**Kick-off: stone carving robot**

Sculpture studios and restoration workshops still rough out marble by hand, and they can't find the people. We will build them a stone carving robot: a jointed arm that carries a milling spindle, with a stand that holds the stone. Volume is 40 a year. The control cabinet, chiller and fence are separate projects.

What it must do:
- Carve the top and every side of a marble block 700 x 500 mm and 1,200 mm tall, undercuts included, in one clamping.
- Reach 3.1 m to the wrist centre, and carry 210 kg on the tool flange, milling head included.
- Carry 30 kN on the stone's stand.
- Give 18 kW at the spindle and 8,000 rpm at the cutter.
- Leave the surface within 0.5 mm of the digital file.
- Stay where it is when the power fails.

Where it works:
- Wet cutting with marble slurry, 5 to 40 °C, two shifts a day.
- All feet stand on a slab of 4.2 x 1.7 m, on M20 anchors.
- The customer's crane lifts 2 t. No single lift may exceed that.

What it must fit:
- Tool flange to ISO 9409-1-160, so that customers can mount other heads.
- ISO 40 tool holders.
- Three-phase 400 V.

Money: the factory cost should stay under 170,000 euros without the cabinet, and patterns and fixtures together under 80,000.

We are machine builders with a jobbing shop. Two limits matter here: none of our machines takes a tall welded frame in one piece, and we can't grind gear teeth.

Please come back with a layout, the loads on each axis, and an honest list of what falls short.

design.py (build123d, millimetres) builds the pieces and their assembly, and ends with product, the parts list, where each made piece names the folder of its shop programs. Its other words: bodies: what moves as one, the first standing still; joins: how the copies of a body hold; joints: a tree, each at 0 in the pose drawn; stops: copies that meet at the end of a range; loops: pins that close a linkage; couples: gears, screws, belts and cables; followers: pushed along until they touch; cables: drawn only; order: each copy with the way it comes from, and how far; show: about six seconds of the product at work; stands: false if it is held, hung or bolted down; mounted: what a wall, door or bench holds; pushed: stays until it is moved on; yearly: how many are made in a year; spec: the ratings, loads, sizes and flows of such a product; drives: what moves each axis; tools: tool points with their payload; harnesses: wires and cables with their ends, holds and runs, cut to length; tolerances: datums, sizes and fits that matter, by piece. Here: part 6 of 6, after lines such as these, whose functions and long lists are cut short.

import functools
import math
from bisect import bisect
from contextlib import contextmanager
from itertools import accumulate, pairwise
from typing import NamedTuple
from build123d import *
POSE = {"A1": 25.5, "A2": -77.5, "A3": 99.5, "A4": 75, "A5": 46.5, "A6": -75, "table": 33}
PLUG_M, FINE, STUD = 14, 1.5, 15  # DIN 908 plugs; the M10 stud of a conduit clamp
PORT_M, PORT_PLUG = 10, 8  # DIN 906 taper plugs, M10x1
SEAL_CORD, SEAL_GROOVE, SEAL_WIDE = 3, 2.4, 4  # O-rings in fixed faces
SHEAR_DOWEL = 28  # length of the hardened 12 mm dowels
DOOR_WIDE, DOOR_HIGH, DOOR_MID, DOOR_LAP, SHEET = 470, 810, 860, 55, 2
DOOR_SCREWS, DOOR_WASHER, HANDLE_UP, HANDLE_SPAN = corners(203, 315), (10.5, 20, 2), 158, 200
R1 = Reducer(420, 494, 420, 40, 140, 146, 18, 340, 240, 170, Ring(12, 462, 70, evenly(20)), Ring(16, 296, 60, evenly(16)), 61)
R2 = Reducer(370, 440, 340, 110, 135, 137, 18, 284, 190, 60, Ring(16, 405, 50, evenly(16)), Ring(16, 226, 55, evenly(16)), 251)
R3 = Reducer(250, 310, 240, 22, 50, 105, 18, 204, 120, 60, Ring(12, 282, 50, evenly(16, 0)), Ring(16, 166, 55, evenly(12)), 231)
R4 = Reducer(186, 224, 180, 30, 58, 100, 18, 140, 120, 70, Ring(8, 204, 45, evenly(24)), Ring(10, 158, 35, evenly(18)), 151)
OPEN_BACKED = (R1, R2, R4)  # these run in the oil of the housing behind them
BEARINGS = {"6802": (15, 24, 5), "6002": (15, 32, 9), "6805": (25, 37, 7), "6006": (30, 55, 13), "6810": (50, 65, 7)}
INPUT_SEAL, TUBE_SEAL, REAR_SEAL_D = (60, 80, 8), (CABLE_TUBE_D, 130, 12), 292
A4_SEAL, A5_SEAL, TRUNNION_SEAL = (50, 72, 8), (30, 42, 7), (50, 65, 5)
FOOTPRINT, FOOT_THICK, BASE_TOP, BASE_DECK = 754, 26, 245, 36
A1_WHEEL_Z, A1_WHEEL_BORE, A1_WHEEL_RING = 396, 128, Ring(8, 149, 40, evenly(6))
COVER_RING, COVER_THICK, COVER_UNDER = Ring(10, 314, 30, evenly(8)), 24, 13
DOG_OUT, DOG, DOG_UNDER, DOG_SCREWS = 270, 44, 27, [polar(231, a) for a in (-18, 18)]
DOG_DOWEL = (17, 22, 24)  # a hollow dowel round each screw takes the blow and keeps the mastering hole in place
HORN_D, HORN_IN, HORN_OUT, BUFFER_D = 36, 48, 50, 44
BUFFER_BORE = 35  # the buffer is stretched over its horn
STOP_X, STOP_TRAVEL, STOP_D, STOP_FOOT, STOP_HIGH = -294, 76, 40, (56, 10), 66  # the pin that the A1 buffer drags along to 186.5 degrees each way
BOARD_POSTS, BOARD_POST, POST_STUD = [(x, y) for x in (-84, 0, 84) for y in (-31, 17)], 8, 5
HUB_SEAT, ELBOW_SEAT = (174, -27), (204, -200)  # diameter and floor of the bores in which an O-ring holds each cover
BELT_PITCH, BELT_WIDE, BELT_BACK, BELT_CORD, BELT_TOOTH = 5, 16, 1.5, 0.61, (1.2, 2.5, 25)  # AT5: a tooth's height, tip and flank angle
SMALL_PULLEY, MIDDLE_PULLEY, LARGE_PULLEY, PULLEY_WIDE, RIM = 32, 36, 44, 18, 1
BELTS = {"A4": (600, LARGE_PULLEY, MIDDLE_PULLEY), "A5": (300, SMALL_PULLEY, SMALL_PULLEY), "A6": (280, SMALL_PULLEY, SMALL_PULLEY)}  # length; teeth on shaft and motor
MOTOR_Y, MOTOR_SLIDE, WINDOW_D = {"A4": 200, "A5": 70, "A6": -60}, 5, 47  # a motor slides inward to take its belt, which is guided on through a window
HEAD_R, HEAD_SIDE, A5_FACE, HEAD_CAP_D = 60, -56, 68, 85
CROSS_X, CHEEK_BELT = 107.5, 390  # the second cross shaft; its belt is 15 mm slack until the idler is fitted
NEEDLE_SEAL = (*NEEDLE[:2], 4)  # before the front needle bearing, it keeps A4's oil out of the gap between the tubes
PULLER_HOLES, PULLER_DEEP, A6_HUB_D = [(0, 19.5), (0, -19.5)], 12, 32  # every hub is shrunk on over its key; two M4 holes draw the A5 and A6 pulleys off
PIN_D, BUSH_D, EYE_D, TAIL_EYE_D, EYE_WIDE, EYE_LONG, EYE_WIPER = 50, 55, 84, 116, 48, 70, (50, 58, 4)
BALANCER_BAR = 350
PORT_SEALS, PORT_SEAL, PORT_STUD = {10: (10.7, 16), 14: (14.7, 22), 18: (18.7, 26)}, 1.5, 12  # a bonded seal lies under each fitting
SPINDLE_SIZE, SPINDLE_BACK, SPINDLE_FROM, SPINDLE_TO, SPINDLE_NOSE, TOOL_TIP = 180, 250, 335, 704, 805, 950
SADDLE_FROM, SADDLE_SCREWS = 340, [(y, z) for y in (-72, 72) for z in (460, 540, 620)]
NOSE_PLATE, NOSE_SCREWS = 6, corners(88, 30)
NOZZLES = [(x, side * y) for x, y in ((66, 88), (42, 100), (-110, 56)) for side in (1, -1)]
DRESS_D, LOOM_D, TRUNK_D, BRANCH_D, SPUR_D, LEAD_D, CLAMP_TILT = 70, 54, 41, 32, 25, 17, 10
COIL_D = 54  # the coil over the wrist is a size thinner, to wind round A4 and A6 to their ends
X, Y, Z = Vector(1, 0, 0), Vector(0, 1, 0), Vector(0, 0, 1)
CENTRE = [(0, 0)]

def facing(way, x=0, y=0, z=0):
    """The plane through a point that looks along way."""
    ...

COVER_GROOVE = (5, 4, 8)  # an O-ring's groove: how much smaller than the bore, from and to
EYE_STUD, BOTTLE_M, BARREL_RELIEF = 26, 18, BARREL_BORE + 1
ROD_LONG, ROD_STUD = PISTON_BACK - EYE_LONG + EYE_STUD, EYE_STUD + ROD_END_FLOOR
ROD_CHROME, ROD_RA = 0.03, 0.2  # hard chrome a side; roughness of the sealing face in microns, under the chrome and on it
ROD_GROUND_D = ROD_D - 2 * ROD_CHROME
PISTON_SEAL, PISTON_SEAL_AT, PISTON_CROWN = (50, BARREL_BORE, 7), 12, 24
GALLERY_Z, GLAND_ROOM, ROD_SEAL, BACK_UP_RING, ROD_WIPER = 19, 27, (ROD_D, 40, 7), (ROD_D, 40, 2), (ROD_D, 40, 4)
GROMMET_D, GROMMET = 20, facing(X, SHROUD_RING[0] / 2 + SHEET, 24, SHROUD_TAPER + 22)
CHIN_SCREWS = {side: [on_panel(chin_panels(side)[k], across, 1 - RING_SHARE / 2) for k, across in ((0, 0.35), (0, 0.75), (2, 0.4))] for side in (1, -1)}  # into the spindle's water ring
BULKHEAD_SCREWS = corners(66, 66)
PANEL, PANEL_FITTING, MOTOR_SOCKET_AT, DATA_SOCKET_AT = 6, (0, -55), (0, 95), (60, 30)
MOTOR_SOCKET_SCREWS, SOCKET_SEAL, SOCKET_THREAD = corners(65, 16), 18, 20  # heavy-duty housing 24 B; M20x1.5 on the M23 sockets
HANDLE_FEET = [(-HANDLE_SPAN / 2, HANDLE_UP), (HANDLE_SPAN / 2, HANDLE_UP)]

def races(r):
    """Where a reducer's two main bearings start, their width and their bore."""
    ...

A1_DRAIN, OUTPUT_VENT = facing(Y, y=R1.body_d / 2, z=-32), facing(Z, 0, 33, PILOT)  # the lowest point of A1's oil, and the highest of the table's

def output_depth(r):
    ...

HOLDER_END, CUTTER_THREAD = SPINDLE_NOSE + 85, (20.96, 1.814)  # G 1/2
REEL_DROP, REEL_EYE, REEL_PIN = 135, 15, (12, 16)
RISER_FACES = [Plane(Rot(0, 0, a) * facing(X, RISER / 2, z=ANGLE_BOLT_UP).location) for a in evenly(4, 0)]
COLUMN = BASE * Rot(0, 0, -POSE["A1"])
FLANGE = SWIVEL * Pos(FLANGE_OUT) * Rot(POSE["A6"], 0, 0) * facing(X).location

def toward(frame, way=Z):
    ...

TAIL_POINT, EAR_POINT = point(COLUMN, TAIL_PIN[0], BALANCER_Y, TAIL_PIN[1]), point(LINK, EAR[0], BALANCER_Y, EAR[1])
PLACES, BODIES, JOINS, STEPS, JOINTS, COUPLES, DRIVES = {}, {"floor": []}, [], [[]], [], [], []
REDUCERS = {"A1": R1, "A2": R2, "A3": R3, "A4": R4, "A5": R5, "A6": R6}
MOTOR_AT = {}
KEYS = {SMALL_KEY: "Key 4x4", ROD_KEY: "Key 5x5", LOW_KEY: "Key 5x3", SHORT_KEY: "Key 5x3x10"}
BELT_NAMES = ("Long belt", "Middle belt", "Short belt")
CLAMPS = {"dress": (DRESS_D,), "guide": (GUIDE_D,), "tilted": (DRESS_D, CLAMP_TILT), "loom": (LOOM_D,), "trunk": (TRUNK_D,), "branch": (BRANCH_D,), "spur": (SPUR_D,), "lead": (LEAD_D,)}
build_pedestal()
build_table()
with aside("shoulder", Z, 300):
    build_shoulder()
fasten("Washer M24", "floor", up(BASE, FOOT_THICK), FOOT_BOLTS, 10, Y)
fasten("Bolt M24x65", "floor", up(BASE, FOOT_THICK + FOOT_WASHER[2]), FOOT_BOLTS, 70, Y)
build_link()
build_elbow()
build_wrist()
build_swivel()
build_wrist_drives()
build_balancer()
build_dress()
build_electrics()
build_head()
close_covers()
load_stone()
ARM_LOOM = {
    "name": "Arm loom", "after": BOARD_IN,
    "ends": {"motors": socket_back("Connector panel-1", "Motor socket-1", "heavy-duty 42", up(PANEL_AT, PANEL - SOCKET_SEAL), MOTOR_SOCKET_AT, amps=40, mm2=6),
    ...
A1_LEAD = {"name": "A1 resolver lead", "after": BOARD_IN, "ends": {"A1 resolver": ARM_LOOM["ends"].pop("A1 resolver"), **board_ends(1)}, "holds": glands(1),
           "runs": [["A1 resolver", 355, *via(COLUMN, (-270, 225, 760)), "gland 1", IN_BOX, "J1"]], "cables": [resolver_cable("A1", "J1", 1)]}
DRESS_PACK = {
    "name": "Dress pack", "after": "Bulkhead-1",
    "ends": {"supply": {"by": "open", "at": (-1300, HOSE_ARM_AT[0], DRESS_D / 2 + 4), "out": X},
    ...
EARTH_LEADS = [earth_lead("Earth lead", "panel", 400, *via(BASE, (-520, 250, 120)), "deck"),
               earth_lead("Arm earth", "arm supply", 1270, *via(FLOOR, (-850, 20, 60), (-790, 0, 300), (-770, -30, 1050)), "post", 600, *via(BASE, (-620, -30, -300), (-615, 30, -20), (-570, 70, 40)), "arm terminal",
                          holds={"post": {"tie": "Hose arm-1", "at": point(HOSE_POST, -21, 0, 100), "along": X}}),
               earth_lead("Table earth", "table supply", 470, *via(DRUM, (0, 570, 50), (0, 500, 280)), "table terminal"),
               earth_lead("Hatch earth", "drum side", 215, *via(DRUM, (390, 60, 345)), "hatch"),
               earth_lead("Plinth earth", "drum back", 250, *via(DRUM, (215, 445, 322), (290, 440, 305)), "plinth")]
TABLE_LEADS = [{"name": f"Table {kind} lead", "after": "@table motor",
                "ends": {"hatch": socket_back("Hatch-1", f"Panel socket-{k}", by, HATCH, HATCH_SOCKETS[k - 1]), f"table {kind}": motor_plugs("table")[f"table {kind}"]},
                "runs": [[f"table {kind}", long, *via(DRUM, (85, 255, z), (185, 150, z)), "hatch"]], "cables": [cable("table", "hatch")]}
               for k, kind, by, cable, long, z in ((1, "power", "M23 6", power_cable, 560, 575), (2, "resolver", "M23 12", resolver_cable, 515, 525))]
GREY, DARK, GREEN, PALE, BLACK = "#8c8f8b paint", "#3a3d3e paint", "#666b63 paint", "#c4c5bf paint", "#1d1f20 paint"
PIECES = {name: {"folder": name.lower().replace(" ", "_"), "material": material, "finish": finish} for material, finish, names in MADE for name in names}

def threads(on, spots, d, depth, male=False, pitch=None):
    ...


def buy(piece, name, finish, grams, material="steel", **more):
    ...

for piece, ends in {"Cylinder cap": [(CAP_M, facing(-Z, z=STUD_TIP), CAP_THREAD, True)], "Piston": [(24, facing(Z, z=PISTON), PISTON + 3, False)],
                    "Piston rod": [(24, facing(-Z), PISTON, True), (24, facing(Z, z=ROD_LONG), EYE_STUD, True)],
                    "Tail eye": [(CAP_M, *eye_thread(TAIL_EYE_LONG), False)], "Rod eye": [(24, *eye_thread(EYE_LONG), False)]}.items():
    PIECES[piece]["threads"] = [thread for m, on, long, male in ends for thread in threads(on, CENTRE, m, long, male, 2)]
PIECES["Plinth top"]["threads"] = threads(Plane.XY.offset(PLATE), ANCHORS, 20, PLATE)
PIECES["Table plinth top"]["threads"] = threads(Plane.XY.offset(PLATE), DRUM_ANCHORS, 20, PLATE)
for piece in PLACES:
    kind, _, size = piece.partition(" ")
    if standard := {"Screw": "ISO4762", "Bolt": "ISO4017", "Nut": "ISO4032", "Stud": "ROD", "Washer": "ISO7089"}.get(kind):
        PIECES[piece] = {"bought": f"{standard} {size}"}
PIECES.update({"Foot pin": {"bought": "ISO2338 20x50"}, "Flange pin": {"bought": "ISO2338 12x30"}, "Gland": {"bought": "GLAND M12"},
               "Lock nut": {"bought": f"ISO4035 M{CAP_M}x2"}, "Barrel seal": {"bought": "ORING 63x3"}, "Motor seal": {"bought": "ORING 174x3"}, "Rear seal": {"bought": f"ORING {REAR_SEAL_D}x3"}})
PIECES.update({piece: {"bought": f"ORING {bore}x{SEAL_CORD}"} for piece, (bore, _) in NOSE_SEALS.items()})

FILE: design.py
PIECES.update({f"{end} cover seal": {"bought": f"ORING {d - COVER_GROOVE[0]}x{SEAL_CORD}"} for end, (d, _) in (("Hub", HUB_SEAT), ("Elbow", ELBOW_SEAT))})
for size, (bore, outside, wide) in BEARINGS.items():
    for ring in ("inner", "outer"):
        PIECES[f"Bearing {size} {ring}"] = {"bought": f"BEARING {size}" if bore <= 25 else f"sealed ball bearing {size}, {bore} x {outside} x {wide}", "finish": "steel", "material": "steel"}
for size, torque, kg in (("A1", 4900, (48, 46, 8)), ("A2", 7000, (38, 44, 2)), ("A3", 4900, (18, 22, 4.4)), ("A4", 1600, (9.5, 8.5, 1.1)),
                         ("A5", 1600, (6.5, 8, 0.9)), ("A6", 1000, (5.5, 4.8, 0.25))):
    r = REDUCERS[size]
    unit = f"{'sealed, life-greased ' * (r not in OPEN_BACKED)}{'hollow ' * (r in (R1, R4))}cycloidal reducer {r.flange_d}, {r.ratio} to 1, {torque} N m, with angular contact main bearings"
    buy(f"{size} reducer case", unit, GREY if r in (R1, R2, R3) else PALE, 1000 * kg[0], threads=threads(facing(-Z, z=-r.length), COVER_RING.spots * (r is R2), 10, 18)
        + threads(facing(Z, z=-r.flange_from - 13), DOG_SCREWS * (r is R1), 16, 25) + threads(A1_DRAIN, CENTRE * (r is R1), PORT_M, 12, pitch=1))
    buy(f"{size} reducer output", unit, "steel", 1000 * kg[1], threads=threads(Plane.XY, r.output_ring.spots, r.output_ring.m, output_depth(r))
        + threads(OUTPUT_VENT, CENTRE * (r is R2), PORT_M, 12, pitch=1))
    buy(f"{size} reducer input", unit, "steel", 1000 * kg[2], threads=threads(facing(-Z, z=BASE_TOP - A1_WHEEL_Z), A1_WHEEL_RING.spots * (r is R1), 8, 20))
    buy(f"{size} main bearing", unit, "steel", round(r.core_d * races(r)[2] ** 2 / 50))
    buy(f"{size} case seal", unit, "black rubber", round(r.rear_d / 30), "rubber FKM")
    buy(f"{size} output seal", unit, "black rubber", r.core_d / 5, "rubber FKM")
for kind, rating, kg in (("Main motor", "36 N m and 25 A at standstill, 6.6 kW at 2000 rpm, 93 N m peak, 4500 rpm at most", (17, 7, 4.5, 1.2)),
                         ("Wrist motor", "12 N m and 8.3 A at standstill, 2.8 kW at 2500 rpm, 29 N m peak, 4500 rpm at most", (6, 2.2, 1.6, 0.45))):
    for part, mass in zip(("stator", "rotor", "brake", "resolver"), kg):
        buy(f"{kind} {part}", f"AC servo motor 400 V, {rating}, with 24 V spring brake and resolver", "steel" if part == "rotor" else DARK, 1000 * mass)
SPINDLE = "water-cooled electrospindle motor 400 V, 18 kW, 8000 rpm, ISO 40 with drawbar, rotary union and water ring"
buy("Spindle housing", SPINDLE, "steel", 48000, threads=threads(facing(X, SPINDLE_SIZE / 2), SADDLE_SCREWS, 12, 24) + threads(facing(Z, z=SPINDLE_TO), NOSE_SCREWS, 8, 16)
    + threads(facing(Z, z=SPINDLE_TO), NOZZLES, 10, 10, pitch=1) + threads(facing(-Z, z=SPINDLE_FROM), BULKHEAD_SCREWS, 8, 18)
    + [thread for on in CHIN_SCREWS[1] + CHIN_SCREWS[-1] for thread in threads(on.offset(-SHEET), CENTRE, 5, 11)])
buy("Spindle shaft", SPINDLE, "steel", 19000)
buy("Tool holder", "ISO 40 tool holder for G 1/2 stone tools", "steel", 1300, threads=threads(facing(Z, z=HOLDER_END), CENTRE, CUTTER_THREAD[0], 18, pitch=CUTTER_THREAD[1]))
buy("Cutter", "sintered diamond ball-end cutter 16, G 1/2", "steel", 170, threads=threads(facing(Z, z=HOLDER_END), CENTRE, CUTTER_THREAD[0], 14, True, CUTTER_THREAD[1]))
buy("Nozzle", "ball-jointed coolant nozzle M10x1", "#e8541c plastic", 10, "acetal (POM)", threads=threads(Plane.XY, CENTRE, 10, 14, True, 1))
buy("Small mitre gear", "hardened and lapped mitre bevel gear, module 2, 20 teeth, keyed bore 12 ground to S6", "steel", 75)
buy("A6 mitre gear", "hardened and lapped mitre bevel gear, module 2, 20 teeth, keyed bore 15 ground to S6", "steel", 67)
buy("Large mitre gear", "hardened and lapped mitre bevel gear, module 2, 32 teeth, keyed bore 30 ground to S6", "steel", 200)
for (wide, high, long, _), piece in KEYS.items():
    buy(piece, f"{'low parallel key DIN6885-3' if high < wide else 'parallel key DIN6885'} A {wide} x {high} x {long}, steel C45", "steel", round(wide * high * long / 140, 1))
buy("Shear dowel", f"hardened dowel pin ISO 8734 12 m6 x {SHEAR_DOWEL}", "steel", 25)
buy("Diamond pin", "hardened and ground diamond dowel pin, head 20 f7 x 20, shank 20 m6 x 30", "steel", 100)
for piece, kind, size in (("Input seal", "rotary shaft seal", INPUT_SEAL), ("Tube seal", "rotary shaft seal", TUBE_SEAL),
                          ("Rod wiper", "metal-cased rod wiper", ROD_WIPER), ("A4 shaft seal", "rotary shaft seal", A4_SEAL), ("A5 shaft seal", "rotary shaft seal", A5_SEAL),
                          ("Needle seal", "rotary shaft seal", NEEDLE_SEAL), ("Trunnion seal", "rotary shaft seal", TRUNNION_SEAL), ("Eye wiper", "grease seal", EYE_WIPER)):
    buy(piece, "{} {} x {} x {}, FKM".format(kind, *size), "black rubber", size[1] * size[2] / 20, "rubber FKM")
buy("End cap", f"rubber-covered sealing end cap {HEAD_CAP_D} x 9", PALE, 45, "rubber NBR")
for piece, finish in (("Window cap", GREY), ("Core plug", "black rubber")):
    buy(piece, f"rubber-covered sealing end cap {WINDOW_D} x 9", finish, 20, "rubber NBR")
buy("Oil plug", "magnetic screw plug M14x1.5 with seal, hexagon socket", "zinc steel", 16, threads=threads(Plane.XY, CENTRE, PLUG_M, 10, True, FINE))
buy("Buffer", f"polyurethane buffer sleeve {BUFFER_BORE} x {BUFFER_D} x {HORN_OUT}, 95 Shore A", "#d8d6c8 plastic", 34, "TPU")
buy("Hollow dowel", "hardened hollow dowel for M16, {} x {} x {}".format(*DOG_DOWEL), "steel", 29)
buy("Needle bearing", "sealed drawn cup needle bearing HK3020-2RS, 30 x 37 x 20", "steel", 36)
buy("A6 needle bearing", "sealed drawn cup needle bearing HK1520-2RS, 15 x 21 x 20", "steel", 18)
GUIDE = "drive shaft bush 15 x 20 x 20, oil-filled sintered bronze bonded into a nitrile sleeve"
buy("Guide bush", GUIDE, "bronze", 6.7, "sintered bronze")
buy("Guide sleeve", GUIDE, "black rubber", 2.4, "rubber NBR")
buy("Taper plug", "taper screw plug DIN 906 M10x1, hexagon socket", "zinc steel", 4, threads=threads(Plane.XY, CENTRE, PORT_M, PORT_PLUG, True, 1))
buy("Lock screw", "dog-point set screw ISO 4028 M12 x 25, 45H", "blackened steel", 16, threads=threads(Plane.XY, CENTRE, 12, 19, True))
buy("Fill valve", "filling coupling M14x1.5 with check valve and cap, 400 bar", "zinc steel", 45, threads=threads(Plane.XY, CENTRE, PLUG_M, PORT_STUD, True, FINE))
buy("Burst disc", f"burst disc plug M14x1.5, opens at {BALANCER_BAR} bar", "zinc steel", 30, threads=threads(Plane.XY, CENTRE, PLUG_M, PORT_STUD, True, FINE))
buy("Piston seal", "hydraulic piston U-cup {} x {} x {} with anti-extrusion ring, polyurethane, 400 bar".format(*PISTON_SEAL), "#2a62b0 plastic", 6, "TPU")
buy("Rod seal", "hydraulic rod seal {} x {} x {}, polyurethane U-cup, 400 bar".format(*ROD_SEAL), "#2a62b0 plastic", 3, "TPU")
buy("Back-up ring", "back-up ring {} x {} x {}, filled PTFE".format(*BACK_UP_RING), "white plastic", 2, "PTFE")
for m, (bore, outside) in PORT_SEALS.items():
    buy(f"Port seal M{m}", f"bonded seal M{m}, {bore} x {outside} x {PORT_SEAL}, nitrile, 400 bar", "zinc steel", round(m / 7, 1))
buy("Grease nipple", "grease nipple M8x1, DIN 71412 A, straight", "zinc steel", 4.4, threads=threads(Plane.XY, CENTRE, 8, 5.5, True, 1))
buy("Breather", "sintered breather M8x1", "brass", 7, "brass", threads=threads(Plane.XY, CENTRE, 8, 8, True, 1))
buy("Vent grommet", f"snap-in rubber vent grommet with membrane, for a {GROMMET_D} hole in {SHEET} sheet", "black rubber", 8, "rubber EPDM")
buy("Bonded seal", "bonded seal M6, 6.7 x 11 x 1, nitrile, 400 bar", "zinc steel", 0.4)
buy("Eye bush", "wrapped bronze plain bush 50 x 55 x 40, perforated and grooved for grease", "bronze", 130, "phosphor bronze")
buy("Accumulator", f"hydraulic diaphragm accumulator 0.95 l, {BALANCER_BAR} bar, M18x1.5, nitrogen at 115 bar", "#a4a7a3 paint", 3000, threads=threads(Plane.XY, CENTRE, BOTTLE_M, PORT_STUD, True, FINE))
buy("Pressure gauge", "back-entry pressure gauge 50, 400 bar, M10x1", "stainless steel", 160, threads=threads(Plane.XY, CENTRE, 10, 10, True, 1))
for kind, (d, *_) in CLAMPS.items():
    style = {"guide": "slide ring", "tilted": f"coupling on a ball joint, {COIL_D} to"}.get(kind, "clamp")
    buy(f"{kind.capitalize()} clamp", f"hinged conduit {style} {d}, with M10 stud", "#8a8d8a plastic", 1.8 * d, "PA6-GF30", threads=threads(Plane.XY, CENTRE, 10, STUD, True))
for piece, long in (*zip(BELT_NAMES, (long for long, *_ in BELTS.values())), ("Cheek belt", CHEEK_BELT)):
    buy(piece, f"timing belt AT{BELT_PITCH} GEN III, {BELT_WIDE} wide, endless, {long} long, high-flex steel cords", "#d9c36a plastic", long / 18, "TPU")
for piece, teeth, bore, grams in (("A4 pulley", LARGE_PULLEY, "50 S6", 235), ("A5 pulley", SMALL_PULLEY, "30 S6, two M4 puller holes", 155), ("A6 pulley", SMALL_PULLEY, "15 S6, hub and recess 32 x 5, two M4 puller holes", 225),
                                  ("Cheek pulley", SMALL_PULLEY, "12 S6", 245),
                                  ("A4 motor pulley", MIDDLE_PULLEY, "24 P6, hub 56 long", 605), ("A5 motor pulley", SMALL_PULLEY, "24 P6, hub 36 long", 410), ("A6 motor pulley", SMALL_PULLEY, "24 P6, hub 16 long", 290)):
    buy(piece, f"steel timing pulley AT{BELT_PITCH}, {teeth} teeth, zero-backlash grooves, one flange, keyed bore {bore}", "blackened steel", grams)
for piece in ("A5 pulley", "A6 pulley"):
    PIECES[piece]["threads"] = threads(facing(-Z), PULLER_HOLES, 4, PULLER_DEEP)
buy("Hanger ring", f"hinged slide ring for conduit {COIL_D}", "#b4b6b2 plastic", 110, "PA6-GF30")
buy("Motor socket", "heavy-duty bulkhead socket 24 B, modular, 42 crimp contacts, 690 V, 40 A, with flange gasket and sealed cable entry, IP67", "#9a9d9a paint", 480, "aluminium")
buy("Panel socket", "M23 panel socket, 630 V, 28 A, M20x1.5", "nickel", 60, threads=threads(Plane.XY, CENTRE, SOCKET_THREAD, PANEL, True, FINE))
buy("Board post", f"hexagon spacer M3 x {BOARD_POST}, male and female", "brass", 1.6, "brass", threads=threads(Plane.XY, CENTRE, 3, POST_STUD, True) + threads(Plane.XY.offset(BOARD_POST), CENTRE, 3, 6))
for piece, d in (("Conduit fitting", DRESS_D), ("Hood fitting", COIL_D)):
    buy(piece, f"flanged conduit fitting {d} with strain relief", "#8a8d8a plastic", 150, "PA6")
SPRING_REEL = "spring balancer reel 4 to 6 kg, 2 m of rope"
buy("Reel rope", SPRING_REEL, "steel", 40, flexible=True)
buy("Spring reel", SPRING_REEL, "#c9cbc8 paint", 2600, "aluminium")
buy("Shoulder screw", "shoulder screw {} x {}, M10, 12.9".format(*REEL_PIN), "blackened steel", 38, threads=threads(Plane.XY, CENTRE, 10, 16, True))
buy("Handle", f"bow handle {HANDLE_SPAN}, M8", "black plastic", 150, "PA6", threads=threads(facing(-Z), [(x, 0) for x, _ in HANDLE_FEET], 8, 15))
buy("Riser", "sawn stone riser with four M16 anchors", "#8f7562 paint", 110000, "stone", threads=[t for on in RISER_FACES for t in threads(on, CENTRE, 16, 60)])
buy("Stone block", "block of pink marble", "#d9a07e paint", 1250000, "stone", prop=True)

# Rated torque holds up to about half speed; the top speed is that of light moves between cuts. A1 could reach 105, but is held to what its crush blocks can stop.
# The wrist's peak torque is what its belts bear. The A6 motor turns with A4 as well as with A5
for joint, rated, peak, speed, more in (("A1", 4900, 12250, 40, {}), ("A2", 7000, 17500, 94, {}), ("A3", 4900, 12250, 100, {}), ("A4", 1600, 3200, 136, {}),
                                        ("A5", 1600, 2900, 129, {"with": "A4"}), ("A6", 1000, 1800, 206, {"with": "A5"}), ("table", 7000, 17500, 60, {})):
    parts = MOTOR_AT[joint][2]
    DRIVES.append({"joint": joint, "by": [parts[0], parts[3]], "rated": rated, "peak": peak, "speed": speed, "brake": True, **more})
DRIVES.append({"joint": "spindle", "by": ["Spindle housing-1", "Spindle shaft-1"], "rated": 43, "peak": 52, "speed": 48000})

CARVING = [
    (0.8, 8.7, 12.4, -15, 7.8, 23.8, 0.4, 0),  # lift off the shoulder
    (0.8, 4.1, 16.5, -6.1, 18.6, 17.7, 17.1, 0),  # go to the chest
    (1.2, 2.2, 32.6, -16.4, 13.5, 27.7, 5.8, 0),  # mill down the figure
    (0.7, 15.3, 24.5, -16.4, 17.5, 37.6, 6.7, 0),  # draw back
    (1.8, 2.1, 15.2, -34.8, -10.3, 43.5, -20, 180),  # turn the block round
    (0.9, 0.7, 8.2, -17.5, -8.2, 30.1, -21.5, 180),  # come down on its top
]

product = {
    "name": "Stone carving robot with rotary table",
    "yearly": 40,
    "pieces": PIECES,
    "bodies": BODIES,
    "joins": JOINS,  # pressed gears, collars and pulleys are shrunk on warm before their belts are fitted, so that no force goes through a bearing
    "joints": JOINTS,
    "loops": [{"between": ["piston", "link arm"], "at": EAR_POINT, "axis": toward(COLUMN, Y)}],
    "stops": [{"joint": "A1 stop", "at": end, "between": ["Stop pin-1", f"Crush block-{k}"]} for k, end in enumerate((STOP_TRAVEL, -STOP_TRAVEL), 1)],
    "followers": [{"joint": "A1 stop", "between": ["Stop pin-1", "Buffer-1"], "pushed": True}],
    "couples": COUPLES,  # the A5 and A6 belts also run one turn for each turn of the wrist joints before them
    "drives": DRIVES,
    "tools": [{"on": "Tool flange-1", "at": FLANGE.position, "payload_kg": 210}],  # the milling head is part of this payload
    # Supply, from the controller's cabinet on 3 x 400 V: its two-channel stop circuit (stop buttons, gate, enabling switch, A1's limit of speed and angle) cuts all drives and lets the brakes fall.
    #   A1, A2, A3: servo amplifiers 400 V, 25 A (64 A peak); A4, A5, A6: 9 A (20 A peak); brakes 24 V, 1.3 A each: Motor socket, Arm loom
    #   Resolvers A1 to A6: J1 to J6 of the Resolver board, by the A1 resolver lead and the Arm loom; the board's 24 V, 0.3 A and RS-485: J7, Arm loom, Panel socket-3
    #   Table: a seventh amplifier, 25 A (64 A peak), brake 24 V: Table power lead; its resolver goes to the cabinet: Table resolver lead
    #   Spindle: inverter 22 kW, 400 V, 32 A; drawbar, standstill and heat sensors on 24 V inputs; cooling, cutting water, drawbar air and purge air: Dress pack
    #   Earth: a core to each motor and to the spindle. From the cabinet's earth bar, the Arm earth goes to the Connector panel and the Table earth to the drum;
    #   the Earth lead bonds the pedestal, the Hatch earth the hatch, and the Plinth earth the table's plinth. Each feed is fused in the cabinet.
    "cables": [],
    "harnesses": [ARM_LOOM, A1_LEAD, DRESS_PACK, *EARTH_LEADS, *TABLE_LEADS],
    "order": STEPS[0],
    "show": [{"move": {**dict(zip(POSE, angles)), "spindle": 1080 * k}, "seconds": seconds} for k, (seconds, *angles) in enumerate(CARVING, 1)],
    # The arm weighs 1134 kg. Estimates: pedestal and plinth 1200, table and plinth 750, milling head and dress pack 130, riser 110.
    "spec": {"grams": 3324000, "volts": 400, "loads": [{"on": "Tool flange-1", "newtons": 2060}, {"on": "Platter-1", "newtons": 30000}, {"in": "Barrel-1", "bar": BALANCER_BAR}]},
    "tolerances": {"Piston rod": {"features": [{"at": [ROD_GROUND_D / 2, 0, ROD_LONG / 2], "size": "h6", "ra": ROD_RA}]}},
    "stands": False,
    "mounted": [name for name in BODIES["floor"] if name.startswith("Anchor lug")],
}
